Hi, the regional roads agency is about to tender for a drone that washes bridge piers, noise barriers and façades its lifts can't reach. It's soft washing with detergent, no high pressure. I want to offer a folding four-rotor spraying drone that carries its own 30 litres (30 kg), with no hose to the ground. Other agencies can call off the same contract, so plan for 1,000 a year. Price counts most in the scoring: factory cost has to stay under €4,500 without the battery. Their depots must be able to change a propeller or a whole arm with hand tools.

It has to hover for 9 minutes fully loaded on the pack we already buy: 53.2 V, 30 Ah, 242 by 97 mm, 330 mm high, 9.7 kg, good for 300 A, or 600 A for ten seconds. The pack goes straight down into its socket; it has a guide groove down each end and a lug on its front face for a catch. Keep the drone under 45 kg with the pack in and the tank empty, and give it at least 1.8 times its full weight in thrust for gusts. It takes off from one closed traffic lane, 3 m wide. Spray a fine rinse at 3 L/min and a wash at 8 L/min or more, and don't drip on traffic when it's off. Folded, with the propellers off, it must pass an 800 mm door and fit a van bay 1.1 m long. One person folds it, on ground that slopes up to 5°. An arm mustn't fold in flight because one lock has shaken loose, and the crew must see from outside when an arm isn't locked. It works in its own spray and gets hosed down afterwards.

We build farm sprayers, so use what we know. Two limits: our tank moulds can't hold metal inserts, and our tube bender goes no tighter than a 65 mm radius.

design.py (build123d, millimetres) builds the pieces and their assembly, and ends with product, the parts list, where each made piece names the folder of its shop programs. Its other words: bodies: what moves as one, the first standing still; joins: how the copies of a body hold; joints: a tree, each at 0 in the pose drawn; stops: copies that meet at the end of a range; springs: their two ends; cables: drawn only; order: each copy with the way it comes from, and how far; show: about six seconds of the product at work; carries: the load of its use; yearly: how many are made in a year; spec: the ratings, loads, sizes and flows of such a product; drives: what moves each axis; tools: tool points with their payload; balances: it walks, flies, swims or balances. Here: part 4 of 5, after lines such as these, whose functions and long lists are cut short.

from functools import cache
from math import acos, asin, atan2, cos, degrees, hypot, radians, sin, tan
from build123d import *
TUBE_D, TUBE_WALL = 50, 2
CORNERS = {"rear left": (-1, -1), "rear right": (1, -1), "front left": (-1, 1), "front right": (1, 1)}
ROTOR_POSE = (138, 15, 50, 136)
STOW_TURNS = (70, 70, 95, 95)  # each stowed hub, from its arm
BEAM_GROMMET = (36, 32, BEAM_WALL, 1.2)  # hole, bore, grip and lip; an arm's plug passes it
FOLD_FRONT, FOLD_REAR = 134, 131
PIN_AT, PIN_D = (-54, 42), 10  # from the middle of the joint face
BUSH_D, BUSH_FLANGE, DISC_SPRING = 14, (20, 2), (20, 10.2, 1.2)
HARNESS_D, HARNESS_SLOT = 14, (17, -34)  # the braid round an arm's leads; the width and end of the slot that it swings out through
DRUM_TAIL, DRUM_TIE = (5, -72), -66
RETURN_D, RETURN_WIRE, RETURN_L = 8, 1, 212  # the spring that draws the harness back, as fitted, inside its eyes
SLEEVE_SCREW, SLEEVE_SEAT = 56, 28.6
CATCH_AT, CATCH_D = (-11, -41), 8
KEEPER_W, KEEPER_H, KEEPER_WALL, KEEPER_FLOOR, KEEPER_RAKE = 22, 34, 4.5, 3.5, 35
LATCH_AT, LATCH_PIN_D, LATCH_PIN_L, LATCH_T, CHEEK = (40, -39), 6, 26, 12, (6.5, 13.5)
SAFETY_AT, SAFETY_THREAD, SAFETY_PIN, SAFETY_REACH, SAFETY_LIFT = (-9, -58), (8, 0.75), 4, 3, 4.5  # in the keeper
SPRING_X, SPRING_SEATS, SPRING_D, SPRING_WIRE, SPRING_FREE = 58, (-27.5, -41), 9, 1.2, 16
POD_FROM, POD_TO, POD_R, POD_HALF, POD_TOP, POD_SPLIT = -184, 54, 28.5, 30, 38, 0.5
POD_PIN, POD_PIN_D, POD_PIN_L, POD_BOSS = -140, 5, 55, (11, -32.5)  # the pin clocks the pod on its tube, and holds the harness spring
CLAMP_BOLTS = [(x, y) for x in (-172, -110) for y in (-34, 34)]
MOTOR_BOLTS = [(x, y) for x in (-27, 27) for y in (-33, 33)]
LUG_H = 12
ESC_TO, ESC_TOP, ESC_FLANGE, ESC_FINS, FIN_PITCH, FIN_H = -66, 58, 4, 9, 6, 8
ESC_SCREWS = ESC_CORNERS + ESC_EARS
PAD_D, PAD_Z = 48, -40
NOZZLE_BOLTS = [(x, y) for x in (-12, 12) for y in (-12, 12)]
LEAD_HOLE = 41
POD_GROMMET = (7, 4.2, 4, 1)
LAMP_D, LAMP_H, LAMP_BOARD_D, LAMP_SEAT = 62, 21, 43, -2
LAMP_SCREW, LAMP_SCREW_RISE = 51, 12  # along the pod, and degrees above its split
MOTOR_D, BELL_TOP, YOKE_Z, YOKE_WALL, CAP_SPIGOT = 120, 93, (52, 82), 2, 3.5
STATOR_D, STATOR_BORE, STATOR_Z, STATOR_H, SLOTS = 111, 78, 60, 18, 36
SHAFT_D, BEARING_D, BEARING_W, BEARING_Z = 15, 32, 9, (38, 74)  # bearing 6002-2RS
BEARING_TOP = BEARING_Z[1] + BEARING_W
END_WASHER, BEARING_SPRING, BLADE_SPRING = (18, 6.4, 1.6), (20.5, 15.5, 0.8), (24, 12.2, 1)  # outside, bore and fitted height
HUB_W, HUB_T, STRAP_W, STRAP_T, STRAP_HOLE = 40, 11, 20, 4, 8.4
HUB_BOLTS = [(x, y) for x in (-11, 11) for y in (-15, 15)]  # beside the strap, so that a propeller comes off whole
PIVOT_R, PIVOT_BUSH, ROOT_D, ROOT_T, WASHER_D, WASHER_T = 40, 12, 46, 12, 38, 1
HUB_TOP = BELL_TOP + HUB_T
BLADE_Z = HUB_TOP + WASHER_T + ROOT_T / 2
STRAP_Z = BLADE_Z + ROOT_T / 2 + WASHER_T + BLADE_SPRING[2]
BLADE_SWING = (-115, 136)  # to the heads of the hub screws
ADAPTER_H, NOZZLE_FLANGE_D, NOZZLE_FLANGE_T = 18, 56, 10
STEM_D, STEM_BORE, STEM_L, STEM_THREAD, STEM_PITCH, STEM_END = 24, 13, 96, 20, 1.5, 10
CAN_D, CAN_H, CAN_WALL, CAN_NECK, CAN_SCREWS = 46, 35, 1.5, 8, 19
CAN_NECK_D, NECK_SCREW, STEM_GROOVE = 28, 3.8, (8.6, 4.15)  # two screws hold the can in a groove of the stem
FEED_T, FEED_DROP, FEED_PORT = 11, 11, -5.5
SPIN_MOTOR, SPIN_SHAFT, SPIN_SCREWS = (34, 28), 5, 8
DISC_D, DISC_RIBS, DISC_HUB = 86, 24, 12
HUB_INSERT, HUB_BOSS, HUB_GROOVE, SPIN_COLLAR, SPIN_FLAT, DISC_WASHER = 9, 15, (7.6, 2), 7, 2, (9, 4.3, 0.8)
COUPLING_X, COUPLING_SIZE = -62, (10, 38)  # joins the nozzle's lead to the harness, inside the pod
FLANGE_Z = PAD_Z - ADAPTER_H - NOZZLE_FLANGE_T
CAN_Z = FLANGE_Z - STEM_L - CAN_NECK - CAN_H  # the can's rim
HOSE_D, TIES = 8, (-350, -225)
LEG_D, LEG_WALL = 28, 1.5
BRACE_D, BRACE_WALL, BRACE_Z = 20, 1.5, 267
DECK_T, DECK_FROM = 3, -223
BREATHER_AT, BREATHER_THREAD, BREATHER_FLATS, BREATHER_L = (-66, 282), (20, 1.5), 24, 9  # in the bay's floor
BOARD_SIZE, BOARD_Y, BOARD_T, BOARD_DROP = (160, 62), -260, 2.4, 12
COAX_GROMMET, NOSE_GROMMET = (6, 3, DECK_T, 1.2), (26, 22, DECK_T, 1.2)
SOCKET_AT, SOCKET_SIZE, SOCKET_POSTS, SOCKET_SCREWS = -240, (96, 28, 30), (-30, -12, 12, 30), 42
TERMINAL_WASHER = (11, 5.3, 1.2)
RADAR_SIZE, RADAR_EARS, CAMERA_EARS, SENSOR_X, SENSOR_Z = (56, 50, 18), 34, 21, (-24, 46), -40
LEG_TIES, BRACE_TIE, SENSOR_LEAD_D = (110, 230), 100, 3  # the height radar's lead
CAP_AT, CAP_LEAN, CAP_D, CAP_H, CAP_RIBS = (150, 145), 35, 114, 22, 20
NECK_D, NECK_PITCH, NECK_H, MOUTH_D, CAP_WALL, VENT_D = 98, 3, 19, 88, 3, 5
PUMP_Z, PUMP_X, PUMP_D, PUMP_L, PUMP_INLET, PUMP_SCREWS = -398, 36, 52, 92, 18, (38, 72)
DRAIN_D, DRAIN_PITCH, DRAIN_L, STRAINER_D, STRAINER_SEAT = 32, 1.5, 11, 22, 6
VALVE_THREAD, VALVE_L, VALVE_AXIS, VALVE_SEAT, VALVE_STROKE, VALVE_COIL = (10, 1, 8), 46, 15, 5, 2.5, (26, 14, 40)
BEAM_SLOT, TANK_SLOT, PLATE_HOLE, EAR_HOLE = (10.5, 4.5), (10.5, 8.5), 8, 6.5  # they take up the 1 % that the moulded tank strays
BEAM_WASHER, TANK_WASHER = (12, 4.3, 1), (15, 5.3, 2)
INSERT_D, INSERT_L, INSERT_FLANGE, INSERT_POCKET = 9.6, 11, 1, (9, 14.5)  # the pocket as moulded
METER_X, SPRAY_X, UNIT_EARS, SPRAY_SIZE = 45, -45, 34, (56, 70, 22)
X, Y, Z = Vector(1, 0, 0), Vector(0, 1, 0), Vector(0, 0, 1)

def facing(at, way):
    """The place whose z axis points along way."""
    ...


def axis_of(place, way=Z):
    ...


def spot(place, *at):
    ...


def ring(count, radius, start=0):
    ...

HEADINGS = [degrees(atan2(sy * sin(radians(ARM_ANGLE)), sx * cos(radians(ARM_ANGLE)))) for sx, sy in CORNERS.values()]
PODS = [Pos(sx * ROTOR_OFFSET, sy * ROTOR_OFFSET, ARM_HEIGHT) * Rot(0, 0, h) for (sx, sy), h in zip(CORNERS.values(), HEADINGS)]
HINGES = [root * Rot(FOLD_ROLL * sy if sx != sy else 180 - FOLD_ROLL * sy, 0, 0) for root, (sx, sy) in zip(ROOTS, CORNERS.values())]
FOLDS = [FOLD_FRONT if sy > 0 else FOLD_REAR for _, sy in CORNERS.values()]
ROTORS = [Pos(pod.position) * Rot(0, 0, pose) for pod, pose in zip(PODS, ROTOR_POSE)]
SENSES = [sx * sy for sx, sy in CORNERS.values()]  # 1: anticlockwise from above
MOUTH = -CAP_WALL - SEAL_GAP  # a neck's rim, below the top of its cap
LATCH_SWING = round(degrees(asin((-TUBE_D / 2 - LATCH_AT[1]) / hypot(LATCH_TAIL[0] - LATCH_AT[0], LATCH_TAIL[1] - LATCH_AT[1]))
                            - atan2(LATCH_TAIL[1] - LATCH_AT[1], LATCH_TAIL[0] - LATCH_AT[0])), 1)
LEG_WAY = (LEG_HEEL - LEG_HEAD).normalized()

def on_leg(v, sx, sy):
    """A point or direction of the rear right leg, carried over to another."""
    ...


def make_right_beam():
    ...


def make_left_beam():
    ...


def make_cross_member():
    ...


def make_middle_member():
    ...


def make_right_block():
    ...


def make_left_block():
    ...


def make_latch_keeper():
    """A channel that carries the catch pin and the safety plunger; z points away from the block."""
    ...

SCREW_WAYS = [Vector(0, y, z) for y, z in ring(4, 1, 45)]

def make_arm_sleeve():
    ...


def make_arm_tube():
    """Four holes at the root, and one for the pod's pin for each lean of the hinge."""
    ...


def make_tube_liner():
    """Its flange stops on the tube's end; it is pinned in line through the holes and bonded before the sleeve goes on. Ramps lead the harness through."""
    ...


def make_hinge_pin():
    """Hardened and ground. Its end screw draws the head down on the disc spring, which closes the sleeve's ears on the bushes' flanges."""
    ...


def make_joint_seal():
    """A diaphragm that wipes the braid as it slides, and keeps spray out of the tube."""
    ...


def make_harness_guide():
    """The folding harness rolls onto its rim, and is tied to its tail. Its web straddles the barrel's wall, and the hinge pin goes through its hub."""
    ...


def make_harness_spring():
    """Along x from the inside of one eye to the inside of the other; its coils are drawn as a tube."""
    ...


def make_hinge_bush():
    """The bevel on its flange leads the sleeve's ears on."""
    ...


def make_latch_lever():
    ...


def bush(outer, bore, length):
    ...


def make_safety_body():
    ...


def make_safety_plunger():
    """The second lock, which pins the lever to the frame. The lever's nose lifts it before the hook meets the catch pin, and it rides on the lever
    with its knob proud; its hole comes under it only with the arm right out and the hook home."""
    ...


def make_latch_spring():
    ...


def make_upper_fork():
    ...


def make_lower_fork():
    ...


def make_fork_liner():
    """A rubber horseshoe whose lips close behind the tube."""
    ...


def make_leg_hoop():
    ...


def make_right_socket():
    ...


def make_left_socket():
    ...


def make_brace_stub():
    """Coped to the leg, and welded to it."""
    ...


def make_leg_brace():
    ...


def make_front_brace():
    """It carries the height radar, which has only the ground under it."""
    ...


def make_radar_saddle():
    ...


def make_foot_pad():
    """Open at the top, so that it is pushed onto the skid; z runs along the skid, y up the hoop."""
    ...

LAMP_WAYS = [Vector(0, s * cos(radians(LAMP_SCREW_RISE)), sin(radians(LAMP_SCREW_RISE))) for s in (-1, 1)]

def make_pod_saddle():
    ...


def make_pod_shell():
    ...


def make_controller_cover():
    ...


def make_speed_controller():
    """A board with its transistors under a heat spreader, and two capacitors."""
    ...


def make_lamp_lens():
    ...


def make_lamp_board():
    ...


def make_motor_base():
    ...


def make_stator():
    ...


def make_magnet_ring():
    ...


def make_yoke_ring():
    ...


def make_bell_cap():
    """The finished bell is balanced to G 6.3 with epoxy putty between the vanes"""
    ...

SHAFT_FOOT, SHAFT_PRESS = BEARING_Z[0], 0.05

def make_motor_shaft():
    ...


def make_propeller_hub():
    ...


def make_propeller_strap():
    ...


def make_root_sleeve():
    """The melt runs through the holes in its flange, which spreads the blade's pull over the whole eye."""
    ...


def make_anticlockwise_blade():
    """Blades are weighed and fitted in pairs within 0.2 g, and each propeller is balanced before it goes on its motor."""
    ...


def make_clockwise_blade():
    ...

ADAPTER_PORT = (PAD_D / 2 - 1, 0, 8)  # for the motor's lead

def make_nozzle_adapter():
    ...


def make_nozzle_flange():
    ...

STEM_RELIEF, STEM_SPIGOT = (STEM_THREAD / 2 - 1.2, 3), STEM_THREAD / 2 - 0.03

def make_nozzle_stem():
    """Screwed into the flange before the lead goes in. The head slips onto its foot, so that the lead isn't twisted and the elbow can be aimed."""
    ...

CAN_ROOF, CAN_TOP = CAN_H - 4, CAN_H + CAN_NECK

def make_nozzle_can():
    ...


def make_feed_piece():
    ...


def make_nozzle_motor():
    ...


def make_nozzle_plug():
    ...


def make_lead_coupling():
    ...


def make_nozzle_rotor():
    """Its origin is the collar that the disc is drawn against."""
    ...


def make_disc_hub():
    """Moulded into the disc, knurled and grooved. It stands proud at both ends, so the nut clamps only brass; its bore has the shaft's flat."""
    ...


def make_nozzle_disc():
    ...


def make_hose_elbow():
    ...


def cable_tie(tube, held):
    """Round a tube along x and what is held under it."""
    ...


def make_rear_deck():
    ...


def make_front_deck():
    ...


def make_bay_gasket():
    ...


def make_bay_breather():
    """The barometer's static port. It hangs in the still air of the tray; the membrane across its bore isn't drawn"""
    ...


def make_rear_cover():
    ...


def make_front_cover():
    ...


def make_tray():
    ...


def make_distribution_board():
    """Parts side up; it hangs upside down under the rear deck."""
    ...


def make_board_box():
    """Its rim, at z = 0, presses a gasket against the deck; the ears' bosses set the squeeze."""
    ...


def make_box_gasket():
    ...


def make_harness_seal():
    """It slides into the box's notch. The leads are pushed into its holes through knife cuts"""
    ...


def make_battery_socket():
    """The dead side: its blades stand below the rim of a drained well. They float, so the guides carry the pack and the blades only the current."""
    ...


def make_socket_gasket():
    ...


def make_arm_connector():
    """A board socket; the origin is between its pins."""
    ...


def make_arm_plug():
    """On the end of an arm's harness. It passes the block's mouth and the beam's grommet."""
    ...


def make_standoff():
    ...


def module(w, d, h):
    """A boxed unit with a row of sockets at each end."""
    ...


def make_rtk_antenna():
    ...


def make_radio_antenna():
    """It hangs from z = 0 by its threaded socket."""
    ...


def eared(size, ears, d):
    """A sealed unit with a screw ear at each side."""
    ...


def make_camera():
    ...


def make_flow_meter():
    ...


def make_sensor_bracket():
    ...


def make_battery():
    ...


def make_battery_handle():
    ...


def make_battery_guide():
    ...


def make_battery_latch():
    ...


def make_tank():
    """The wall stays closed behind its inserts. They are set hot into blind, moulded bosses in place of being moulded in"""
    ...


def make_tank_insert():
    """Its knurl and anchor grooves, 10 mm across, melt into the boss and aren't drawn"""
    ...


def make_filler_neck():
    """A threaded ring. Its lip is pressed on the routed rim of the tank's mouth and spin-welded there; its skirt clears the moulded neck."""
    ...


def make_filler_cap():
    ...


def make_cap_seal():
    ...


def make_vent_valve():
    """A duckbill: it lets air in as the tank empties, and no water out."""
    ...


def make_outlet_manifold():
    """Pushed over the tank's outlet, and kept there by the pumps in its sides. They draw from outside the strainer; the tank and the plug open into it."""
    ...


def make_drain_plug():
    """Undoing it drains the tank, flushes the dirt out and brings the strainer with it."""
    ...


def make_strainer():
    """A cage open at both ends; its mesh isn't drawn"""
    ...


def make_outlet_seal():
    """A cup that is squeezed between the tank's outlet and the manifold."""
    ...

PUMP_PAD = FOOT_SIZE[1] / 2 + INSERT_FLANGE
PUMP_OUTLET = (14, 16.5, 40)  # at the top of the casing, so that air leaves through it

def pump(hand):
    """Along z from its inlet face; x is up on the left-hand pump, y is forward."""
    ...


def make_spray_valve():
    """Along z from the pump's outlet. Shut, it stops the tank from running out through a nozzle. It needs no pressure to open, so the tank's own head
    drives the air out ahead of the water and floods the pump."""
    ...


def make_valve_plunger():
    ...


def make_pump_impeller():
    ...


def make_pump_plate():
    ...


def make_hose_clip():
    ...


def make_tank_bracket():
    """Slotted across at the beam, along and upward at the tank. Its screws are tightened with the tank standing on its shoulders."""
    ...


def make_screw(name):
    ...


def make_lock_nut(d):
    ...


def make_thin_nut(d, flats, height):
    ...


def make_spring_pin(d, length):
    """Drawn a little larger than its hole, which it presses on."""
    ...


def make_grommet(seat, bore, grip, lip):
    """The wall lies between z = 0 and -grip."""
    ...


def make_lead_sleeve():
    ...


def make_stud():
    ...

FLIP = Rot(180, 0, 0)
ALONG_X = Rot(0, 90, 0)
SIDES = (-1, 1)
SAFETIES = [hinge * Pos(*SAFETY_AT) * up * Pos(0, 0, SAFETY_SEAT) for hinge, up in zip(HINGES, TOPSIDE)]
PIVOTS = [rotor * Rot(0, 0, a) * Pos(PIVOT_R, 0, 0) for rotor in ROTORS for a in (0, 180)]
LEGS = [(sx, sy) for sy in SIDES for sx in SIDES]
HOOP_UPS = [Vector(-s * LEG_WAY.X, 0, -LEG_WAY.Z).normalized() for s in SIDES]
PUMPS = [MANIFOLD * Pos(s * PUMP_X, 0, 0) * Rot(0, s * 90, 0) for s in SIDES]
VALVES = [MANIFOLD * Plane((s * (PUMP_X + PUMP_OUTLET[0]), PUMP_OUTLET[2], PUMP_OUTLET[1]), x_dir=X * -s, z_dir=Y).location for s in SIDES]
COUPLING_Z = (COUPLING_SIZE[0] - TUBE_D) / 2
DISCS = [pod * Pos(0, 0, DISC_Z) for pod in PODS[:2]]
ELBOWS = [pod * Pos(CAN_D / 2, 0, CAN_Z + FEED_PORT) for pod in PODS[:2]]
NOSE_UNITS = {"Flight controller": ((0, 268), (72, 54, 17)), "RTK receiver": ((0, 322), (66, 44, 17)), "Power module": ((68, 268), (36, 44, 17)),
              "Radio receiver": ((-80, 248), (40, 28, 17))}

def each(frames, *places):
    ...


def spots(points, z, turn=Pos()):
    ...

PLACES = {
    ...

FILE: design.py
    "Sleeve screw": each(HINGES, *[facing(X * SLEEVE_SCREW + way * SLEEVE_SEAT, way) for way in SCREW_WAYS]),
    "Latch lever": each(HINGES, Pos(0, 0, -LATCH_T / 2)),
    "Latch pin": each(HINGES, Pos(*LATCH_AT, -LATCH_PIN_L / 2)),
    "Latch spring": each(HINGES, facing((SPRING_X, SPRING_SEATS[0], 0), -Y)),
    "Safety body": SAFETIES,
    "Safety plunger": SAFETIES,
    "Pod saddle": PODS,
    "Pod shell": PODS,
    "Pod pin": each(PODS, Pos(POD_PIN, 0, TUBE_D / 2 - TUBE_WALL - 0.5 - POD_PIN_L)),
    "Lead grommet": each(PODS, Pos(LEAD_HOLE, 0, -POD_R) * FLIP),  # for the nozzle's lead; a drain on the front pods
    "Clamp screw": each(PODS, *spots(CLAMP_BOLTS, -LUG_H, FLIP)),
    "Motor screw": each(PODS, *spots(MOTOR_BOLTS, -LUG_H, FLIP)),
    "Controller cover": PODS,
    "Speed controller": PODS,
    "Controller screw": each(PODS, *spots(ESC_SCREWS, POD_TOP + ESC_FLANGE)),
    "Lamp lens": each(PODS, Pos(POD_TO, 0, 0) * ALONG_X),
    "Lamp board": each(PODS, Pos(POD_TO + LAMP_SEAT - 1.6, 0, 0) * ALONG_X),
    "Lamp screw": each(PODS, *[facing(X * LAMP_SCREW + way * (TUBE_D / 2 - 0.15 + 6), way) for way in LAMP_WAYS]),
    "Motor base": PODS,
    "Stator": PODS,
    "Bearing outer ring": each(PODS, *[Pos(0, 0, z) for z in BEARING_Z]),
    "Bearing inner ring": each(ROTORS, *[Pos(0, 0, z) for z in BEARING_Z]),
    "Bearing spring": each(ROTORS, Pos(0, 0, BEARING_TOP)),
    "Bell cap": ROTORS,
    "Yoke ring": ROTORS,
    "Magnet ring": ROTORS,
    "Motor shaft": ROTORS,
    "Shaft washer": each(ROTORS, Pos(0, 0, SHAFT_FOOT - END_WASHER[2])),
    "Shaft screw": each(ROTORS, Pos(0, 0, SHAFT_FOOT - END_WASHER[2]) * FLIP),
    "Propeller hub": each(ROTORS, Pos(0, 0, BELL_TOP)),
    "Hub screw": each(ROTORS, *spots(HUB_BOLTS, HUB_TOP)),
    "Pivot bush": each(PIVOTS, Pos(0, 0, HUB_TOP)),
    "Root sleeve": each(PIVOTS, Pos(0, 0, BLADE_Z - ROOT_T / 2)),
    "Friction washer": each(PIVOTS, Pos(0, 0, HUB_TOP), Pos(0, 0, BLADE_Z + ROOT_T / 2)),
    "Blade spring": each(PIVOTS, Pos(0, 0, STRAP_Z - BLADE_SPRING[2])),
    "Anticlockwise blade": each([pivot for k, pivot in enumerate(PIVOTS) if SENSES[k // 2] > 0], Pos(0, 0, BLADE_Z)),
    "Clockwise blade": each([pivot for k, pivot in enumerate(PIVOTS) if SENSES[k // 2] < 0], Pos(0, 0, BLADE_Z)),
    "Propeller strap": each(ROTORS, Pos(0, 0, STRAP_Z)),
    "Blade bolt": each(PIVOTS, Pos(0, 0, STRAP_Z + STRAP_T)),
    "Nozzle adapter": each(PODS[:2], Pos(0, 0, PAD_Z - ADAPTER_H)),
    "Lead sleeve": each(PODS[:2], Pos(0, 0, PAD_Z - ADAPTER_H) * Pos(ADAPTER_PORT) * ALONG_X),
    "Nozzle flange": each(PODS[:2], Pos(0, 0, FLANGE_Z)),
    "Flange screw": each(PODS[:2], *spots(NOZZLE_BOLTS, FLANGE_Z, FLIP)),
    "Nozzle stem": each(PODS[:2], Pos(0, 0, FLANGE_Z - STEM_L / 2)),
    "Nozzle can": each(PODS[:2], Pos(0, 0, CAN_Z)),
    "Can screw": each(PODS[:2], *spots(ring(4, CAN_SCREWS, 45), CAN_Z + CAN_H)),
    "Neck screw": each(PODS[:2], *[facing((0, s * (STEM_GROOVE[0] + 6), CAN_Z + CAN_TOP - NECK_SCREW), Y * s) for s in SIDES]),
    "Feed piece": each(PODS[:2], Pos(0, 0, CAN_Z)),
    "Feed screw": each(PODS[:2], *spots([(0, s * SPIN_SCREWS) for s in SIDES], CAN_Z - FEED_T, FLIP)),
    "Nozzle motor": each(PODS[:2], Pos(0, 0, CAN_Z + 2)),
    "Nozzle plug": each(PODS[:2], Pos(0, 0, CAN_Z + 2 + SPIN_MOTOR[1])),
    "Nozzle rotor": DISCS,
    "Lead coupling": each(PODS[:2], Pos(COUPLING_X, 0, COUPLING_Z) * ALONG_X),
    "Disc hub": DISCS,
    "Nozzle disc": DISCS,
    "Disc washer": each(DISCS, Pos(0, 0, -DISC_HUB) * FLIP),
    "Disc nut": each(DISCS, Pos(0, 0, -DISC_HUB - DISC_WASHER[2]) * FLIP),
    "Hose elbow": ELBOWS,
    "Hose tie": [pod * Pos(x, 0, 0) for pod, x in zip(PODS, TIES)],
}


def copies(name, piece):
    return [piece.moved(place) for place in PLACES[name]]


# Screws in metal threads, the studs and the nozzle stems go in with thread locker; the terminal screws have conical washers instead.
SCREWS = {
    "Member screw": "ISO4762 M6x20", "Block bolt": "ISO4762 M6x25", "Fork bolt": "ISO4762 M5x16", "Socket bolt": "ISO4762 M6x20",
    "Leg bolt": "ISO4762 M5x45", "Brace bolt": "ISO7380 M5x35", "Guide screw": "ISO7380 M4x8", "Bracket screw": "ISO4762 M4x8",
    "Tank screw": "ISO4762 M5x12", "Unit screw": "ISO4762 M5x12", "Pump screw": "ISO4762 M4x10", "Deck screw": "ISO7380 M4x8",
    "Cover screw": "TAPPING 3.5x13", "Tray screw": "ISO7380 M3x6", "Plug screw": "ISO4762 M4x10", "Terminal screw": "ISO7380 M5x10",
    "Board screw": "ISO4762 M3x6", "Sensor bolt": "ISO4762 M4x12", "Sensor screw": "ISO4762 M3x8", "Sleeve screw": "ISO10642 M4x10",
    "Clamp screw": "ISO4762 M5x25", "Motor screw": "ISO4762 M5x60", "Controller screw": "ISO4762 M3x10", "Shaft screw": "ISO7380 M6x12",
    "Hub screw": "ISO4762 M4x18", "Blade bolt": "ISO4762 M8x30", "Flange screw": "ISO4762 M4x35", "Can screw": "ISO4762 M3x40",
    "Feed screw": "ISO10642 M3x16", "Keeper screw": "ISO7380 M5x10", "Pin screw": "ISO7380 M6x12", "Latch screw": "ISO4762 M4x10",
    "Box screw": "ISO4762 M3x8", "Radar bolt": "ISO7380 M3x35", "Lamp screw": "ISO7380 M3x6", "Neck screw": "ISO4762 M4x6",
}
NUTS = {"Corner nut": 6, "Block nut": 6, "Fork nut": 5, "Socket nut": 6, "Leg nut": 5, "Brace nut": 5, "Sensor nut": 4, "Disc nut": 4, "Radar nut": 3}


def screws(name):
    return copies(name, make_screw(SCREWS[name]))


def nuts(name):
    return copies(name, make_lock_nut(NUTS[name]))


if __name__ == "__main__":
    assembly = Compound(children=[
        *copies("Left beam", make_left_beam()),  # Left beam
        *copies("Right beam", make_right_beam()),  # Right beam
        *copies("Cross member", make_cross_member()),  # Cross member
        *copies("Middle member", make_middle_member()),  # Middle member
        *copies("Beam grommet", make_grommet(*BEAM_GROMMET)),  # Beam grommet
        *screws("Member screw"),  # Member screw
        *copies("Corner stud", make_stud()),  # Corner stud
        *nuts("Corner nut"),  # Corner nut
        *copies("Left block", make_left_block()),  # Left block
        *copies("Right block", make_right_block()),  # Right block
        *screws("Block bolt"),  # Block bolt
        *nuts("Block nut"),  # Block nut
        *copies("Hinge bush", make_hinge_bush()),  # Hinge bush
        *copies("Disc spring", bush(*DISC_SPRING)),  # Disc spring
        *copies("Latch keeper", make_latch_keeper()),  # Latch keeper
        *screws("Keeper screw"),  # Keeper screw
        *copies("Catch pin", make_spring_pin(CATCH_D, KEEPER_W)),  # Catch pin
        *copies("Hinge pin", make_hinge_pin()),  # Hinge pin
        *copies("Pin washer", bush(*END_WASHER)),  # Pin washer
        *screws("Pin screw"),  # Pin screw
        *copies("Joint seal", make_joint_seal()),  # Joint seal
        *copies("Harness guide", make_harness_guide()),  # Harness guide
        *copies("Harness tie", cable_tie(DRUM_TAIL[0], HARNESS_D)),  # Harness tie
        *copies("Harness spring", make_harness_spring()),  # Harness spring
        *copies("Upper fork", make_upper_fork()),  # Upper fork
        *copies("Lower fork", make_lower_fork()),  # Lower fork
        *copies("Fork liner", make_fork_liner()),  # Fork liner
        *screws("Fork bolt"),  # Fork bolt
        *nuts("Fork nut"),  # Fork nut
        *copies("Leg hoop", make_leg_hoop()),  # Leg hoop
        *copies("Right socket", make_right_socket()),  # Right socket
        *copies("Left socket", make_left_socket()),  # Left socket
        *screws("Socket bolt"),  # Socket bolt
        *nuts("Socket nut"),  # Socket nut
        *screws("Leg bolt"),  # Leg bolt
        *nuts("Leg nut"),  # Leg nut
        *copies("Brace stub", make_brace_stub()),  # Brace stub
        *copies("Leg brace", make_leg_brace()),  # Leg brace
        *copies("Front brace", make_front_brace()),  # Front brace
        *screws("Brace bolt"),  # Brace bolt
        *nuts("Brace nut"),  # Brace nut
        *copies("Foot pad", make_foot_pad()),  # Foot pad
        *copies("Battery guide", make_battery_guide()),  # Battery guide
        *screws("Guide screw"),  # Guide screw
        *copies("Battery latch", make_battery_latch()),  # Battery latch
        *screws("Latch screw"),  # Latch screw
        *copies("Battery", make_battery()),  # Battery
        *copies("Battery handle", make_battery_handle()),  # Battery handle
        *copies("Tank", make_tank()),  # Tank
        *copies("Tank insert", make_tank_insert()),  # Tank insert
        *copies("Tank bracket", make_tank_bracket()),  # Tank bracket
        *copies("Bracket washer", bush(*BEAM_WASHER)),  # Bracket washer
        *copies("Tank washer", bush(*TANK_WASHER)),  # Tank washer
        *screws("Bracket screw"),  # Bracket screw
        *copies("Hose clip", make_hose_clip()),  # Hose clip
        *screws("Tank screw"),  # Tank screw
        *screws("Unit screw"),  # Unit screw
        *copies("Filler neck", make_filler_neck()),  # Filler neck
        *copies("Filler cap", make_filler_cap()),  # Filler cap
        *copies("Cap seal", make_cap_seal()),  # Cap seal
        *copies("Vent valve", make_vent_valve()),  # Vent valve
        *copies("Strainer", make_strainer()),  # Strainer
        *copies("Outlet seal", make_outlet_seal()),  # Outlet seal
        *copies("Outlet manifold", make_outlet_manifold()),  # Outlet manifold

        *copies("Drain plug", make_drain_plug()),  # Drain plug
        *copies("Left pump", pump(1)),  # Left pump
        *copies("Right pump", pump(-1)),  # Right pump
        *copies("Left impeller", make_pump_impeller()),  # Left impeller
        *copies("Right impeller", make_pump_impeller()),  # Right impeller
        *copies("Spray valve", make_spray_valve()),  # Spray valve
        *copies("Valve plunger", make_valve_plunger()),  # Valve plunger
        *copies("Pump plate", make_pump_plate()),  # Pump plate
        *screws("Pump screw"),  # Pump screw
        *copies("Flow meter", make_flow_meter()),  # Flow meter
        *copies("Spray board", eared(SPRAY_SIZE, UNIT_EARS, EAR_HOLE)),  # Spray board
        *copies("Rear deck", make_rear_deck()),  # Rear deck
        *copies("Front deck", make_front_deck()),  # Front deck
        *copies("Coax grommet", make_grommet(*COAX_GROMMET)),  # Coax grommet
        *copies("Nose grommet", make_grommet(*NOSE_GROMMET)),  # Nose grommet
        *screws("Deck screw"),  # Deck screw
        *copies("Rear cover", make_rear_cover()),  # Rear cover
        *copies("Front cover", make_front_cover()),  # Front cover
        *copies("Bay gasket", make_bay_gasket()),  # Bay gasket
        *copies("Bay breather", make_bay_breather()),  # Bay breather
        *copies("Breather nut", make_thin_nut(BREATHER_THREAD[0], BREATHER_FLATS, 4)),  # Breather nut
        *screws("Cover screw"),  # Cover screw
        *copies("Tray", make_tray()),  # Tray
        *screws("Tray screw"),  # Tray screw
        *copies("Battery socket", make_battery_socket()),  # Battery socket
        *copies("Socket gasket", make_socket_gasket()),  # Socket gasket
        *screws("Plug screw"),  # Plug screw
        *copies("Distribution board", make_distribution_board()),  # Distribution board
        *copies("Arm connector", make_arm_connector()),  # Arm connector
        *copies("Arm plug", make_arm_plug()),  # Arm plug
        *copies("Terminal washer", bush(*TERMINAL_WASHER)),  # Terminal washer
        *screws("Terminal screw"),  # Terminal screw
        *copies("Board standoff", make_standoff()),  # Board standoff
        *screws("Board screw"),  # Board screw
        *copies("Board box", make_board_box()),  # Board box
        *copies("Box gasket", make_box_gasket()),  # Box gasket
        *screws("Box screw"),  # Box screw
        *copies("Harness seal", make_harness_seal()),  # Harness seal
        *copies("RTK antenna", make_rtk_antenna()),  # RTK antenna
        *copies("Flight controller", module(*NOSE_UNITS["Flight controller"][1])),  # Flight controller
        *copies("RTK receiver", module(*NOSE_UNITS["RTK receiver"][1])),  # RTK receiver
        *copies("Power module", module(*NOSE_UNITS["Power module"][1])),  # Power module
        *copies("Radio receiver", module(*NOSE_UNITS["Radio receiver"][1])),  # Radio receiver
        *copies("Sensor bracket", make_sensor_bracket()),  # Sensor bracket
        *screws("Sensor bolt"),  # Sensor bolt
        *nuts("Sensor nut"),  # Sensor nut
        *copies("Radio antenna", make_radio_antenna()),  # Radio antenna
        *copies("Antenna nut", make_thin_nut(6, 10, 3)),  # Antenna nut
        *copies("Radar", eared(RADAR_SIZE, RADAR_EARS, 3.4)),  # Radar
        *copies("Radar saddle", make_radar_saddle()),  # Radar saddle
        *screws("Radar bolt"),  # Radar bolt
        *nuts("Radar nut"),  # Radar nut
        *copies("Leg tie", cable_tie(LEG_D, SENSOR_LEAD_D)),  # Leg tie
        *copies("Brace tie", cable_tie(BRACE_D, SENSOR_LEAD_D)),  # Brace tie
        *copies("Camera", make_camera()),  # Camera
        *screws("Sensor screw"),  # Sensor screw
        *copies("Arm sleeve", make_arm_sleeve()),  # Arm sleeve
        *copies("Arm tube", make_arm_tube()),  # Arm tube
        *copies("Tube liner", make_tube_liner()),  # Tube liner
        *screws("Sleeve screw"),  # Sleeve screw
        *copies("Latch lever", make_latch_lever()),  # Latch lever
        *copies("Latch pin", make_spring_pin(LATCH_PIN_D, LATCH_PIN_L)),  # Latch pin
        *copies("Latch spring", make_latch_spring()),  # Latch spring
        *copies("Safety body", make_safety_body()),  # Safety body
        *copies("Safety plunger", make_safety_plunger()),  # Safety plunger
        *copies("Pod saddle", make_pod_saddle()),  # Pod saddle
        *copies("Pod shell", make_pod_shell()),  # Pod shell
        *copies("Pod pin", make_spring_pin(POD_PIN_D, POD_PIN_L)),  # Pod pin
        *copies("Lead grommet", make_grommet(*POD_GROMMET)),  # Lead grommet
        *screws("Clamp screw"),  # Clamp screw
        *screws("Motor screw"),  # Motor screw
        *copies("Controller cover", make_controller_cover()),  # Controller cover
        *copies("Speed controller", make_speed_controller()),  # Speed controller
        *screws("Controller screw"),  # Controller screw
        *copies("Lamp lens", make_lamp_lens()),  # Lamp lens
        *copies("Lamp board", make_lamp_board()),  # Lamp board
        *screws("Lamp screw"),  # Lamp screw
        *copies("Motor base", make_motor_base()),  # Motor base
        *copies("Stator", make_stator()),  # Stator
        *copies("Bearing outer ring", bush(BEARING_D, 20.6, BEARING_W)),  # Bearing outer ring
        *copies("Bearing inner ring", bush(20.4, SHAFT_D, BEARING_W)),  # Bearing inner ring
        *copies("Bearing spring", bush(*BEARING_SPRING)),  # Bearing spring
        *copies("Bell cap", make_bell_cap()),  # Bell cap
        *copies("Yoke ring", make_yoke_ring()),  # Yoke ring
        *copies("Magnet ring", make_magnet_ring()),  # Magnet ring
        *copies("Motor shaft", make_motor_shaft()),  # Motor shaft
        *copies("Shaft washer", bush(*END_WASHER)),  # Shaft washer
        *screws("Shaft screw"),  # Shaft screw
        *copies("Propeller hub", make_propeller_hub()),  # Propeller hub
        *screws("Hub screw"),  # Hub screw
        *copies("Pivot bush", bush(PIVOT_BUSH, 8.2, STRAP_Z - HUB_TOP)),  # Pivot bush
        *copies("Root sleeve", make_root_sleeve()),  # Root sleeve
        *copies("Friction washer", bush(WASHER_D, PIVOT_BUSH + 0.2, WASHER_T)),  # Friction washer
        *copies("Blade spring", bush(*BLADE_SPRING)),  # Blade spring
        *copies("Anticlockwise blade", make_anticlockwise_blade()),  # Anticlockwise blade
        *copies("Clockwise blade", make_clockwise_blade()),  # Clockwise blade
        *copies("Propeller strap", make_propeller_strap()),  # Propeller strap
        *screws("Blade bolt"),  # Blade bolt
        *copies("Nozzle adapter", make_nozzle_adapter()),  # Nozzle adapter
        *copies("Lead sleeve", make_lead_sleeve()),  # Lead sleeve
        *copies("Nozzle flange", make_nozzle_flange()),  # Nozzle flange
        *screws("Flange screw"),  # Flange screw
        *copies("Nozzle stem", make_nozzle_stem()),  # Nozzle stem
        *copies("Nozzle can", make_nozzle_can()),  # Nozzle can
        *screws("Can screw"),  # Can screw
        *screws("Neck screw"),  # Neck screw
        *copies("Feed piece", make_feed_piece()),  # Feed piece
        *screws("Feed screw"),  # Feed screw
        *copies("Nozzle motor", make_nozzle_motor()),  # Nozzle motor
        *copies("Nozzle plug", make_nozzle_plug()),  # Nozzle plug
        *copies("Nozzle rotor", make_nozzle_rotor()),  # Nozzle rotor
        *copies("Lead coupling", make_lead_coupling()),  # Lead coupling
        *copies("Disc hub", make_disc_hub()),  # Disc hub
        *copies("Nozzle disc", make_nozzle_disc()),  # Nozzle disc
        *copies("Disc washer", bush(*DISC_WASHER)),  # Disc washer
        *nuts("Disc nut"),  # Disc nut
        *copies("Hose elbow", make_hose_elbow()),  # Hose elbow
        *copies("Hose tie", cable_tie(TUBE_D, HOSE_D)),  # Hose tie
    ])


# ================================================================ the product
def every(*names):
    return [f"{name}-{k + 1}" for name in names for k in range(len(PLACES[name]))]


def share(k, parts, *names):
    """The k-th of so many equal shares of these pieces' copies."""
    return [copy for name in names for copy in every(name)[k * len(PLACES[name]) // parts:(k + 1) * len(PLACES[name]) // parts]]


def one(name, k):
    return f"{name}-{k + 1}"


def place_of(copy):
    name, _, number = copy.rpartition("-")
    return PLACES[name][int(number) - 1]


def xyz(v):
    return [round(c, 4) for c in v]


def made(material, finish, **more):
    return {"material": material, "finish": finish, **more}


def unit(name, finish, material, grams, **more):
    return {"bought": name, "finish": finish, "material": material, "grams": grams, **more}


def stainless(size):
    return {"bought": size, "finish": "stainless steel", "material": "stainless steel 304"}


def thread(male, d, pitch, start, end):
    return {"male": male, "d": d, "pitch": pitch, "from": xyz(start), "to": xyz(end)}


BLACK, ANODISED, NYLON, GREY, MILKY = "#17181b paint", "#17181b anodised", "#1b1c20 plastic", "#c5cacd plastic", "#dfe3e0 plastic"
PUMP_NAME = "brushless motor 24 V 120 W with impeller pump head, 5 L/min at 2 bar, and inlet O-ring"
MOTOR_NAME = "outrunner motor kit 111 x 18, 36N42P, 92 rpm/V, 14S 3 kW, 7.5 kW peak"
SPINNER_NAME = "sealed brushless motor 34 x 28, 24 V 160 W, 15000 rpm, with keyed socket"
SAFETY_NAME = "mini indexing plunger M8 x 0.75, 4 mm pin, spring 4 to 10 N"
BATTERY_NAME = "smart lithium battery 14S 53.2 V 30 Ah, 10C, 20C for 10 s, with protection, thermistor, switch, CAN and recessed contacts, live only when seated"
VALVE_NAME = "direct-acting solenoid valve 24 V 8 W, normally closed, 0 to 3 bar, 5.5 mm EPDM seat, M10 x 1 with seal, 8 mm push-in, IP67"
PUMP_THREADS = {hand: [*[thread(False, 4, 0.7, (0, PUMP_PAD, at), (0, PUMP_PAD - 10, at)) for at in PUMP_SCREWS],
                       thread(False, *VALVE_THREAD[:2], *[(hand * PUMP_OUTLET[1], PUMP_OUTLET[2] - deep, PUMP_OUTLET[0]) for deep in (0, 10)])] for hand in SIDES}
MADE = {
    "Left beam": made("aluminium 6061-T6", ANODISED),
    "Right beam": made("aluminium 6061-T6", ANODISED),
    "Cross member": made("aluminium 6063-T6", ANODISED),
    "Middle member": made("aluminium 6063-T6", ANODISED),
    "Left block": made("aluminium A380", BLACK),
    "Right block": made("aluminium A380", BLACK),
    "Arm sleeve": made("aluminium A380", BLACK),
    "Tube liner": made("aluminium 6061-T6", ANODISED),
    "Hinge pin": made("stainless steel 420", "stainless steel"),
    "Joint seal": made("rubber EPDM", "black rubber"),
    "Harness guide": made("PA6-GF30", NYLON),
    "Latch keeper": made("aluminium 6061-T6", ANODISED),
    "Latch lever": made("aluminium 7075-T6", ANODISED),
    "Latch spring": made("stainless spring steel 301", "stainless steel"),
    "Upper fork": made("PA6-GF30", NYLON),
    "Lower fork": made("PA6-GF30", NYLON),
    "Fork liner": made("rubber EPDM", "black rubber"),
    "Leg hoop": made("aluminium 6061-T6", ANODISED),
    "Leg brace": made("aluminium 6061-T6", ANODISED),
    "Front brace": made("aluminium 6061-T6", ANODISED),
    "Right socket": made("aluminium A380", BLACK),
    "Left socket": made("aluminium A380", BLACK),
    "Brace stub": made("aluminium 6061-T6", ANODISED),
    "Foot pad": made("rubber EPDM", "black rubber"),
    "Battery guide": made("PA6-GF30", NYLON),
    "Battery latch": made("PA6-GF30", GREY),
    "Tank": made("HDPE", MILKY),
    "Filler neck": made("HDPE", MILKY, threads=[thread(True, NECK_D, NECK_PITCH, (0, 0, 0), Z * -NECK_H)]),
    "Tank bracket": made("aluminium 5052-H32", ANODISED),
    "Filler cap": made("PP", "#23252c plastic", threads=[thread(False, NECK_D, NECK_PITCH, (0, 0, -CAP_H), (0, 0, MOUTH))]),
    "Cap seal": made("rubber EPDM", "black rubber"),
    "Outlet manifold": made("PP", NYLON),
    "Outlet seal": made("rubber EPDM", "black rubber"),
    "Pump plate": made("aluminium 5052-H32", ANODISED),
    "Rear deck": made("aluminium 5052-H32", ANODISED),
    "Front deck": made("aluminium 5052-H32", ANODISED),
    "Rear cover": made("ASA", GREY),
    "Front cover": made("ASA", GREY),
    "Bay gasket": made("foam", "black rubber"),
    "Tray": made("PA6-GF30", NYLON),
    "Distribution board": made("FR4", "green"),
    "Board box": made("PA6-GF30 V0", NYLON),
    "Box gasket": made("foam", "black rubber"),
    "Harness seal": made("rubber EPDM", "black rubber"),
    "Socket gasket": made("rubber EPDM", "black rubber"),
    "Sensor bracket": made("aluminium 5052-H32", ANODISED),
    "Pod saddle": made("aluminium A380", BLACK),
    "Pod shell": made("aluminium A380", BLACK),
    "Controller cover": made("aluminium A380", BLACK),
    "Lamp lens": made("PC", "clear"),
    "Lamp board": made("FR4", "blue"),
    "Motor base": made("aluminium A380", BLACK),
    "Bell cap": made("aluminium A380", BLACK),
    "Yoke ring": made("mild steel S235", BLACK),
    "Motor shaft": made("stainless steel 420", "stainless steel"),
    "Propeller hub": made("aluminium 7075-T6", ANODISED),
    "Propeller strap": made("aluminium 7075-T6", ANODISED),
    "Root sleeve": made("brass C360", "brass"),
    "Anticlockwise blade": made("PBT-GF30", "#2e333c plastic"),
    "Clockwise blade": made("PBT-GF30", "#2e333c plastic"),
    "Nozzle adapter": made("aluminium 6061-T6", ANODISED),
    "Nozzle flange": made("aluminium 6061-T6", "aluminium", threads=[thread(False, STEM_THREAD, STEM_PITCH, (0, 0, 0), Z * NOZZLE_FLANGE_T)]),
    "Nozzle stem": made("aluminium 6061-T6", ANODISED, threads=[thread(True, STEM_THREAD, STEM_PITCH, Z * (STEM_L / 2 + STEM_END), Z * (STEM_L / 2 + STEM_RELIEF[1]))]),
    "Nozzle can": made("aluminium 6061-T6", "#4b4a57 paint"),
    "Feed piece": made("aluminium 6061-T6", ANODISED),
    "Disc hub": made("brass C360", "brass"),
    "Nozzle disc": made("acetal (POM)", NYLON),
}
BOUGHT = {
    **{name: stainless(size) for name, size in SCREWS.items()},
    **{name: stainless(f"ISO10511 M{d}") for name, d in NUTS.items()},
    "Corner stud": stainless("ROD M6x40"),
    "Antenna nut": stainless("ISO4035 M6"),
    "Catch pin": unit(f"coiled spring pin ISO 8750 {CATCH_D} x {KEEPER_W}", "stainless steel", "stainless steel 420", 6),
    "Latch pin": unit(f"coiled spring pin ISO 8750 {LATCH_PIN_D} x {LATCH_PIN_L}", "stainless steel", "stainless steel 420", 4),
    "Pod pin": unit(f"coiled spring pin ISO 8750 {POD_PIN_D} x {POD_PIN_L}", "stainless steel", "stainless steel 420", 6),
    "Harness spring": unit(f"extension spring {RETURN_D} x {RETURN_WIRE} with two eyes, 160 free, 5 N wound in, 0.18 N/mm: 14 N fitted, 32 N with the arm folded",
                           "stainless steel", "stainless spring steel 301", 20),
    "Safety body": unit(SAFETY_NAME, "blackened steel", "stainless steel 303", 3, threads=[thread(True, *SAFETY_THREAD, Z * -KEEPER_WALL, (0, 0, 0))]),
    "Safety plunger": unit(SAFETY_NAME, NYLON, "stainless steel 303", 3),
    **dict.fromkeys(("Bearing outer ring", "Bearing inner ring"), {"bought": "BEARING 6002"}),  # 2RS: with a rubber seal on each side
    "Hinge bush": unit("flanged bronze bush ISO 4379, 10 x 14 x 10, flange 20 x 2", "bronze", "phosphor bronze", 9),
    "Disc spring": unit("disc spring DIN 2093 A20, 20 x 10.2 x 1.1, 1.55 free, 1.5 kN", "stainless steel", "stainless spring steel 301", 2),
    **dict.fromkeys(("Shaft washer", "Pin washer"), unit("large washer ISO 7093 6.4 x 18 x 1.6", "stainless steel", "stainless steel 304", 3)),
    "Bracket washer": unit("large washer ISO 7093 4.3 x 12 x 1", "stainless steel", "stainless steel 304", 0.8),
    "Tank washer": unit("thick washer DIN 7349 5.3 x 15 x 2", "stainless steel", "stainless steel 304", 2.4),
    "Disc washer": stainless("ISO7089 M4"),
    "Terminal washer": unit("conical spring washer DIN 6796 M5", "stainless steel", "stainless spring steel 301", 0.7),
    "Bearing spring": unit("wave spring washer 15.5 x 20.5, 1.8 free, 90 N at 0.8", "stainless steel", "stainless spring steel 301", 0.3),
    "Blade spring": unit("wave spring washer 12.2 x 24, 1.8 free, 200 N at 1", "stainless steel", "stainless spring steel 301", 1),
    "Pivot bush": unit("spacer 8.2 x 12 x 15", "stainless steel", "stainless steel 304", 7),
    "Friction washer": unit("PTFE thrust washer 12.2 x 38 x 1", NYLON, "PTFE", 2),
    "Board standoff": unit("hexagon spacer M3 x 12, tapped through", "brass", "brass C360", 2, threads=[thread(False, 3, 0.5, (0, 0, 0), Z * BOARD_DROP)]),
    "Tank insert": unit("blind flanged heat-set insert M5, knurled, 10 x 12", "brass", "brass C360", 7,
                        threads=[thread(False, 5, 0.8, Z * INSERT_FLANGE, Z * (2 - INSERT_L))]),
    "Arm tube": unit("roll-wrapped carbon-epoxy tube 50 x 46, cut and drilled", "#20242c plastic", "carbon fibre", 240),
    "Stator": unit(MOTOR_NAME, "copper", "electrical steel M270-35A", 720),
    "Magnet ring": unit(MOTOR_NAME, "nickel", "neodymium", 90),
    "Speed controller": unit("potted FOC speed controller board 14S 61 V 80 A, 200 A peak, PWM and CAN", "#1d4d2b plastic", "FR4", 150),
    "Nozzle motor": unit(SPINNER_NAME, "aluminium", "aluminium 6061-T6", 90,
                         threads=[thread(False, 3, 0.5, (0, s * SPIN_SCREWS, 0), (0, s * SPIN_SCREWS, 6)) for s in SIDES]),
    "Nozzle rotor": unit(SPINNER_NAME, "stainless steel", "stainless steel 420", 22, threads=[thread(True, 4, 0.7, Z * (-DISC_HUB - 7), Z * (0.5 - DISC_HUB))]),
    "Hose elbow": unit("push-in elbow M6 for 8 mm hose", "nickel", "brass C360", 16, threads=[thread(True, 6, 1, X * -6, (0, 0, 0))]),
    "Nozzle plug": unit("keyed three-pole plug 11 mm, 10 A, IP67", NYLON, "TPU", 4),
    "Lead coupling": unit("keyed three-pole in-line connector 10 mm, crimped, 10 A, IP67", NYLON, "TPU", 6),
    "Lead grommet": unit("grommet 4 mm for a 7 mm hole", "black rubber", "rubber EPDM", 0.2),
    "Lead sleeve": unit("flanged cable sleeve 4 mm for a 7 mm hole", "black rubber", "rubber EPDM", 0.4),
    "Coax grommet": unit("sealing grommet 3 mm for a 6 mm hole", "black rubber", "rubber EPDM", 0.2),
    "Nose grommet": unit("grommet 22 mm for a 26 mm hole", "black rubber", "rubber EPDM", 1.2),  # filled with sealant round its leads
    "Beam grommet": unit("grommet 32 mm for a 36 mm hole", "black rubber", "rubber EPDM", 2),
    "Hose tie": unit("cable tie 4.8 x 250", NYLON, "PA6", 2),
    **dict.fromkeys(("Leg tie", "Brace tie", "Harness tie"), unit("cable tie 4.8 x 160", NYLON, "PA6", 1)),
    "Radar saddle": unit("saddle washer M3 for a 20 mm tube", NYLON, "PA6", 0.3),
    "Left pump": unit(PUMP_NAME + ", left", NYLON, "PP-GF30", 340, threads=PUMP_THREADS[1]),
    "Right pump": unit(PUMP_NAME + ", right", NYLON, "PP-GF30", 340, threads=PUMP_THREADS[-1]),
    "Left impeller": unit(PUMP_NAME + ", left", "white plastic", "PPS-GF40", 90),
    "Right impeller": unit(PUMP_NAME + ", right", "white plastic", "PPS-GF40", 90),
    "Strainer": unit("cylinder strainer 50 mesh, 22 mm", "blue plastic", "PP", 4),
    "Spray valve": unit(VALVE_NAME, NYLON, "PP-GF30", 95, threads=[thread(True, *VALVE_THREAD[:2], Z * -VALVE_THREAD[2], (0, 0, 0))]),
    "Valve plunger": unit(VALVE_NAME, "stainless steel", "stainless steel 430", 11),
    "Bay breather": unit("screw-in membrane vent M20 x 1.5 with O-ring, ePTFE, IP68, 20 L/min at 70 mbar", NYLON, "PA6", 6,
                         threads=[thread(True, *BREATHER_THREAD, Z * BREATHER_L, (0, 0, 0))]),
    "Breather nut": unit("gland lock nut M20 x 1.5", NYLON, "PA6", 1, threads=[thread(False, *BREATHER_THREAD, (0, 0, 0), Z * 4)]),
    "Vent valve": unit("duckbill vent valve for a 5 mm hole", "black rubber", "rubber EPDM", 0.2),
    "Hose clip": unit("P-clip 8 mm, M5", NYLON, "PA6", 1),
    "Drain plug": unit("strainer plug M32 x 1.5 with hexagon and EPDM seal", NYLON, "PP", 11,
                       threads=[thread(True, DRAIN_D, DRAIN_PITCH, Z * -DRAIN_L, (0, 0, 0))]),
    "Flow meter": unit("two-channel electromagnetic flow meter 5 V, 8 mm push-in", NYLON, "PP", 150),
    "Spray board": unit("potted spray controller 14S in, four 24 V 8 A motor outputs, two valve outputs, CAN", NYLON, "aluminium 6061-T6", 210),
    "Battery": unit(BATTERY_NAME, "#b9bec2 plastic", "PC-ABS", 9600),
    "Battery handle": unit(BATTERY_NAME, "#2a2f2e plastic", "PA6", 100),
    "Battery socket": unit("sealed battery socket with shrouded floating blades, CAN and presence pin, 60 V 300 A, 600 A for 10 s", NYLON, "PBT-GF30 V0", 160,
                           threads=[*[thread(False, 5, 0.8, (x, 0, -DECK_T - BOARD_DROP), (x, 0, 12 - DECK_T - BOARD_DROP)) for x in SOCKET_POSTS],
                                    *[thread(False, 4, 0.7, (s * SOCKET_SCREWS, 0, 0), (s * SOCKET_SCREWS, 0, 10)) for s in SIDES]]),
    "Arm connector": unit("keyed two-pole board socket, 7 mm contacts, 70 A, 150 A peak", "#e0b422 plastic", "PA6", 16),
    "Arm plug": unit("keyed two-pole cable plug, 7 mm contacts, 70 A, 150 A peak", "#e0b422 plastic", "PA6", 16),
    "RTK antenna": unit("helical RTK antenna 5 V", NYLON, "ABS", 18),
    "Flight controller": unit("flight controller 5 V 5 W with inertial sensors, compass and barometer", "#2b2d31 paint", "aluminium 6061-T6", 90),
    "RTK receiver": unit("dual-antenna RTK receiver 12 V 3 W", "#2b2d31 paint", "aluminium 6061-T6", 70),
    "Power module": unit("power module 14S in, 12 V 5 A and 5 V 3 A out", "#2b2d31 paint", "aluminium 6061-T6", 60),
    "Radio receiver": unit("radio and video link 12 V 4 W", NYLON, "ABS", 45),
    "Radio antenna": unit("2.4 GHz rod antenna with bulkhead socket M6", NYLON, "ABS", 14, threads=[thread(True, 6, 1, Z * 9, (0, 0, 0))]),
    "Radar": unit("24 GHz radar 12 V 2 W, CAN, IP67", NYLON, "PC", 85),
    "Camera": unit("flight camera 12 V 2 W, IP67", NYLON, "ABS", 45),
}

NAMES = list(CORNERS)
BLADES = [f"{'Anticlockwise' if SENSES[k // 2] > 0 else 'Clockwise'} blade-{k % 2 + 1 + 2 * (k >= 4)}" for k in range(8)]
BLOCK_NAMES = ["Left block-1", "Right block-1", "Left block-2", "Right block-2"]
ARM_PIECES = ("Arm sleeve", "Arm tube", "Tube liner", "Sleeve screw", "Hinge pin", "Disc spring", "Pin washer", "Pin screw", "Joint seal", "Latch pin",
              "Latch spring", "Harness spring", "Pod saddle", "Pod shell", "Pod pin", "Lead grommet", "Clamp screw", "Motor screw", "Controller cover",
              "Speed controller", "Controller screw", "Lamp lens", "Lamp board", "Lamp screw", "Motor base", "Stator", "Bearing outer ring")
NOZZLE_PIECES = ("Nozzle adapter", "Lead sleeve", "Nozzle flange", "Flange screw", "Nozzle stem", "Nozzle can", "Can screw", "Neck screw", "Feed piece",
                 "Feed screw", "Nozzle motor", "Nozzle plug", "Lead coupling", "Hose elbow", "Hose tie")
ROTOR_PIECES = ("Bell cap", "Yoke ring", "Magnet ring", "Motor shaft", "Bearing inner ring", "Shaft washer", "Shaft screw", "Propeller hub", "Hub screw",
                "Pivot bush", "Friction washer", "Blade spring", "Bearing spring", "Propeller strap", "Blade bolt")


def hinge(name, on, place, **more):
    return {"name": name, "type": "hinge", "on": on, "moves": name, "at": xyz(place.position), "axis": xyz(axis_of(place)), **more}


def stowed(k):
    """The blades are folded in a Z, one in and one out, so that the rotor stays balanced when its arm tilts; the safety plunger is lifted."""
    turn = (STOW_TURNS[k] + (HEADINGS[k] - ROTOR_POSE[k]) * SENSES[k] + 90) % 180 - 90
    return {f"{NAMES[k]} rotor": round(turn), f"{NAMES[k]} blade a": 90, f"{NAMES[k]} blade b": 90, f"{NAMES[k]} safety": SAFETY_LIFT}


def freed(k):
    return {**stowed(k), f"{NAMES[k]} latch": LATCH_SWING}


def turning(place, sense):
    return place if sense > 0 else place * FLIP


bodies, joints, stops, joins, springs, drives = {"frame": ["Left beam-1"]}, [], [], [], [], []
for k, name in enumerate(NAMES):
    arm, latch, safety, rotor = (f"{name} {what}" for what in ("arm", "latch", "safety", "rotor"))
    bodies[arm] = share(k, 4, *ARM_PIECES) + (share(k, 2, *NOZZLE_PIECES) if k < 2 else [])
    bodies[latch] = [one("Latch lever", k)]
    bodies[safety] = [one("Safety plunger", k)]
    bodies[rotor] = share(k, 4, *ROTOR_PIECES)
    first = {**freed(k + 2), f"{NAMES[k + 2]} arm": FOLD_FRONT} if k < 2 else {}  # on each side the front arm folds first
    # The latch holds the arm open and the fork's lips hold it parked; in between a hand swings it, braked by the disc spring
    joints += [hinge(arm, "frame", HINGES[k] * Pos(*PIN_AT), range=[0, FOLDS[k]], after={**first, **freed(k)},
                     holds_by=[one("Latch lever", k), one("Catch pin", k)]),
               hinge(latch, arm, HINGES[k] * Pos(*LATCH_AT), range=[0, LATCH_SWING], after={safety: SAFETY_LIFT}),
               hinge(safety, "frame", SAFETIES[k], type="slide", range=[0, SAFETY_LIFT]),
               hinge(rotor, arm, turning(ROTORS[k] * Pos(0, 0, STATOR_Z), SENSES[k]))]
    stops += [{"joint": arm, "at": 0, "between": [one("Arm sleeve", k), BLOCK_NAMES[k]]},
              {"joint": arm, "at": FOLDS[k], "between": [one("Arm tube", k), one("Fork liner", (k + 2) % 4)]},
              {"joint": latch, "at": 0, "between": [one("Latch lever", k), one("Arm sleeve", k)]},
              {"joint": latch, "at": LATCH_SWING, "between": [one("Latch lever", k), one("Arm tube", k)]},
              *[{"joint": safety, "at": at, "between": share(k, 4, "Safety plunger", "Safety body")} for at in (0, SAFETY_LIFT)]]
    springs.append({"copy": one("Latch spring", k), "from": [arm, xyz(spot(HINGES[k], SPRING_X, SPRING_SEATS[0], 0))],
                    "to": [latch, xyz(spot(HINGES[k], SPRING_X, SPRING_SEATS[1], 0))]})
    drives.append({"joint": rotor, "by": [one("Stator", k), one("Magnet ring", k)], "rated": 8, "peak": 17, "speed": 21000, "brake": False})  # 3500 rpm
    for n, letter in enumerate("ab"):
        blade, j = f"{name} blade {letter}", 2 * k + n
        bodies[blade] = [BLADES[j], one("Root sleeve", j)]
        joins.append([*bodies[blade], "overmould"])
        joints.append(hinge(blade, rotor, turning(PIVOTS[j] * Pos(0, 0, BLADE_Z), SENSES[k]), range=list(BLADE_SWING),
                            holds_by=[one("Friction washer", 2 * j + 1), BLADES[j]]))
        heads = share(k, 4, "Hub screw")
        stops += [{"joint": blade, "at": at, "between": [BLADES[j], head]} for at, head in zip(BLADE_SWING, (heads[1::-1] if n else heads[2:])[::SENSES[k]])]
    # The controller is potted in its cover; the lens and the pod's split are set in sealant
    joins += [[one(a, k), one(b, k), how] for a, b, how in (
        ("Arm tube", "Arm sleeve", "glue"), ("Latch pin", "Arm sleeve", "press"), ("Catch pin", "Latch keeper", "press"), ("Pod shell", "Arm tube", "clamp"),
        ("Pod saddle", "Arm tube", "clamp"), ("Speed controller", "Controller cover", "glue"), ("Lamp board", "Lamp lens", "glue"),
        ("Lamp lens", "Pod saddle", "glue"), ("Stator", "Motor base", "glue"), ("Magnet ring", "Yoke ring", "glue"), ("Yoke ring", "Bell cap", "glue"),
        ("Motor shaft", "Bell cap", "press"), ("Lead grommet", "Pod shell", "press"), ("Pod pin", "Pod shell", "press"), ("Tube liner", "Arm tube", "glue"),
        ("Joint seal", "Arm sleeve", "glue"), ("Harness tie", "Harness guide", "tie"), ("Arm plug", "Arm connector", "press"))]
    joins += [[copy, one("Motor base", k), "press"] for copy in share(k, 4, "Bearing outer ring")]  # with retaining compound
    joins += [[copy, one("Motor shaft", k), "press"] for copy in share(k, 4, "Bearing inner ring")]  # a push fit
    joins += [[copy, BLOCK_NAMES[k], "press"] for copy in share(k, 4, "Hinge bush")]
    joins += [[one("Fork liner", k), every("Upper fork", "Lower fork")[k], "glue"], [one("Foot pad", k), one("Leg hoop", k % 2), "glue"],
              [one("Brace stub", k), one("Leg hoop", k % 2), "weld"], [one("Beam grommet", k), every("Left beam", "Right beam")[k % 2], "press"]]
for k, side in enumerate(("left", "right")):
    disc, impeller, valve, Side = f"{side} disc", f"{side} pump", f"{side} valve", side.capitalize()
    bodies[disc] = share(k, 2, "Nozzle rotor", "Disc hub", "Nozzle disc", "Disc washer", "Disc nut")
    bodies[impeller] = [f"{Side} impeller-1"]
    bodies[valve] = [one("Valve plunger", k)]
    joints += [hinge(disc, f"{NAMES[k]} arm", DISCS[k]), hinge(impeller, "frame", PUMPS[k] * Pos(0, 0, 28)),
               hinge(valve, "frame", VALVES[k] * Pos(VALVE_SEAT, 0, VALVE_AXIS) * ALONG_X, type="slide", range=[0, VALVE_STROKE])]
    stops += [{"joint": valve, "at": at, "between": share(k, 2, "Valve plunger", "Spray valve")} for at in (0, VALVE_STROKE)]
    # A disc keeps its full speed up to 2 L/min, which empties the tank in 7.5 minutes; at a washing flow of 5 L/min it throws coarser drops at 6200 rpm.
    drives += [{"joint": disc, "by": share(k, 2, "Nozzle motor", "Nozzle rotor"), "rated": 0.1, "peak": 0.2, "speed": 90000, "brake": False},
               {"joint": impeller, "by": [f"{Side} pump-1", f"{Side} impeller-1"], "rated": 0.09, "peak": 0.2, "speed": 60000, "brake": False},
               {"joint": valve, "by": share(k, 2, "Spray valve", "Valve plunger"), "rated": 10, "peak": 10, "speed": 100, "brake": False}]
    joins += [[one("Hose tie", k), one("Arm tube", k), "tie"], [one("Leg tie", k), "Leg hoop-2", "tie"], [one("Nozzle disc", k), one("Disc hub", k), "overmould"],
              [one("Filler neck", k), "Tank-1", "weld"]]  # a spin weld
    joins += [[one(a, k), b, "press"] for a, b in (
        ("Lead sleeve", one("Nozzle adapter", k)), ("Cap seal", one("Filler cap", k)), ("Vent valve", one("Filler cap", k)),
        ("Coax grommet", "Rear deck-1"), ("Nose grommet", "Front deck-1"), ("Harness seal", "Board box-1"), ("Nozzle plug", one("Nozzle motor", k)))]
joins += [["Battery-1", "Battery latch-1", "snap"], ["Strainer-1", "Drain plug-1", "press"], ["Outlet seal-1", "Tank-1", "press"],
          ["Box gasket-1", "Rear deck-1", "glue"], ["Bay gasket-1", "Front deck-1", "glue"], ["Brace tie-1", "Front brace-1", "tie"]]
joins += [[copy, "Tank-1", "press"] for copy in every("Tank insert")]  # pressed in hot
joins += [[copy, "Distribution board-1", "solder"] for copy in every("Arm connector")]
joins += [[copy, "Front deck-1", "glue"] for copy in every(*NOSE_UNITS)]  # foam tape
joins += [[copy, "Rear deck-1", "glue"] for copy in every("RTK antenna")]  # foam tape


# ---------------------------------------------------------------- order of assembly
def put(names, way=None, travel=0):
    return {"put": [names] if isinstance(names, str) else names, **({"from": xyz(way), "travel": travel} if travel else {})}


def fit(names, travel=40, sign=1):
    """Each copy comes along its own z axis; those that come the same way share a step."""
    ways = {}
    for copy in names:
        ways.setdefault(tuple(xyz(axis_of(place_of(copy)) * sign)), []).append(copy)
    return [put(group, way, travel) for way, group in ways.items()]


def slip(copy, *moves):
    return {"put": [copy], "path": [xyz(move) for move in moves]}


def group(name, steps, way, travel):
    return [{"group": name, "steps": steps}, put(f"@{name}", way, travel)]

def frame_steps():
    steps = [put("Left beam-1"), put(every("Cross member", "Middle member"), X, 40), put("Right beam-1", X, 40), *fit(every("Member screw"), 56),
             *fit(every("Corner stud")), *fit(every("Beam grommet"), 10)]
    for k, block in enumerate(BLOCK_NAMES):
        steps += group(f"{NAMES[k]} block", [put(block), *fit(share(k, 4, "Hinge bush"), 15)], X * LEGS[k][0], 30)
        steps += [slip(copy, X * LEGS[k][0] * 9.3, Y * LEGS[k][1] * 12 + Z * s * 30) for copy, s in zip(share(k, 4, "Corner nut"), SIDES)]
        keeper = [put(one("Latch keeper", k)), *fit([one("Catch pin", k)], 24)]
        steps += [*group(f"{NAMES[k]} keeper", keeper, axis_of(HINGES[k], X), 46), *fit(share(k, 4, "Keeper screw"), 42)]
    steps += [*fit(every("Block bolt"), 56), *fit(every("Block nut"), 14)]
    for k, fork in enumerate(every("Upper fork", "Lower fork")):
        steps += group(f"fork {k + 1}", [put(fork), put(one("Fork liner", k), axis_of(PLACES["Fork liner"][k], X), 55), put(share(k, 4, "Fork nut"), Y, 16)],
                       axis_of(place_of(fork), X), 20)
    return [*steps, *fit(every("Fork bolt"), 50), put("Battery guide-1", X, 60), put("Battery guide-2", -X, 60), *fit(every("Guide screw"), 12),
            put("Battery latch-1", Z, 10), *fit(every("Latch screw"), 14)]


def gear_steps():
    sockets = ["Left socket-1", "Right socket-1", "Right socket-2", "Left socket-2"]
    sides = []
    for k in range(2):
        side = [put(one("Leg hoop", k)), put([one("Foot pad", k), one("Foot pad", k + 2)], -HOOP_UPS[k], 45)]
        for j in (k, k + 2):
            side += [put(one("Brace stub", j), X * -LEGS[j][0], 20), put(sockets[j], -on_leg(LEG_WAY, *LEGS[j]), 55)]
            side += [*fit([one("Leg bolt", j)], 48), *fit([one("Leg nut", j)], 12)]
        sides.append(side)
    steps = [*sides[0], put(every("Leg brace", "Front brace"), X, 50), *group("right hoop", sides[1], X, 50), *fit(every("Brace bolt"), 38),
             *fit(every("Brace nut"), 12)]
    return [*group("landing gear", steps, -Z, 40), *[slip(copy, Z * 3, X * (-46 if place_of(copy).position.X > 0 else 46), Z * -40)
                                                     for copy in every("Socket nut")], *fit(every("Socket bolt"), 22)]


def tank_steps():
    strainer = [put("Drain plug-1"), put("Strainer-1", Z, 10)]
    steps = [put("Tank-1"), *fit(every("Tank insert"), 14), *fit(every("Filler neck"), 25), put("Outlet seal-1", -Z, 20), put("Outlet manifold-1", -Z, 20),
             put(every("Left pump", "Left impeller"), -X, 20), put(every("Right pump", "Right impeller"), X, 20), put("Pump plate-1", Y, 40),
             *fit(every("Tank washer")[4:], 5), *fit(every("Pump screw") + every("Tank screw")[4:], 14),
             *[put(share(k, 2, "Spray valve", "Valve plunger"), Y, 12) for k in range(2)], *fit(every("Flow meter", "Spray board"), 10), *fit(every("Unit screw"), 14)]
    return [*group("tank", steps, Z, 460), put(every("Tank bracket"), -Z, 40), *fit(every("Bracket washer") + every("Tank washer")[:4], 5),
            *fit(every("Bracket screw"), 14), put(every("Hose clip")[:2], -X, 10), put(every("Hose clip")[2:], X, 10), *fit(every("Tank screw")[:4], 14),
            *group("strainer", strainer, -Z, 50)]


def deck_steps():
    """Only the RTK antennas lie under the rear cover; their leads are threaded down before it goes on. The board and the front bay stay open."""
    rear = [put("Rear deck-1"), put(every("Socket gasket", "RTK antenna", "Coax grommet"), Z, 20), put("Battery socket-1", Z, 20), *fit(every("Plug screw"), 14),
            put(every("Board standoff", "Box gasket"), -Z, 16), *fit(every("Board screw")[:2], 10),
            *group("board", [put("Distribution board-1"), put(every("Arm connector"), -Z, 10)], -Z, 10),
            put(every("Terminal washer"), -Z, 5), *fit(every("Terminal screw") + every("Board screw")[2:], 14)]
    front = [put("Front deck-1"), put("Bay breather-1", -Z, 12), put("Breather nut-1", Z, 10), put(every(*NOSE_UNITS, "Nose grommet", "Bay gasket"), Z, 10)]
    return [*group("rear deck", rear, Z, 40), *group("front deck", front, Z, 40), *fit(every("Deck screw"), 12), put("Rear cover-1", Z, 45),
            *fit(every("Cover screw")[:4], 80)]


def closing_steps():
    """With the arms plugged in: the sensors, whose leads go up into the open bay; then the board's box and its tray, and the front cover last."""
    sensors = [put("Sensor bracket-1"), *fit(["Radar-2", "Camera-1"], 10), *fit(every("Sensor screw"), 12), put(every("Radio antenna"), -Z, 12),
               *fit(every("Antenna nut"), 12)]
    nose = [put("Tray-2"), *group("sensors", sensors, -Z, 20), *fit(every("Sensor bolt"), 14), *fit(every("Sensor nut"), 10)]
    box = [put("Board box-1"), put(every("Harness seal"), Z, 50)]
    return [*fit(every("Radar bolt"), 38), put(every("Radar saddle"), -Z, 18), put("Radar-1", -Z, 18), *fit(every("Radar nut"), 12),
            {"put": every("Leg tie", "Brace tie"), "in_place": "tied"}, *group("nose", nose, -Z, 70), *group("box", box, -Z, 65), *fit(every("Box screw"), 70),
            put("Tray-1", -Z, 70), *[slip(copy, Z * -14, Y * -90) for copy in every("Tray screw")[:2]], *fit(every("Tray screw")[2:], 12),
            put("Front cover-1", Z, 45), *fit(every("Cover screw")[4:], 80)]
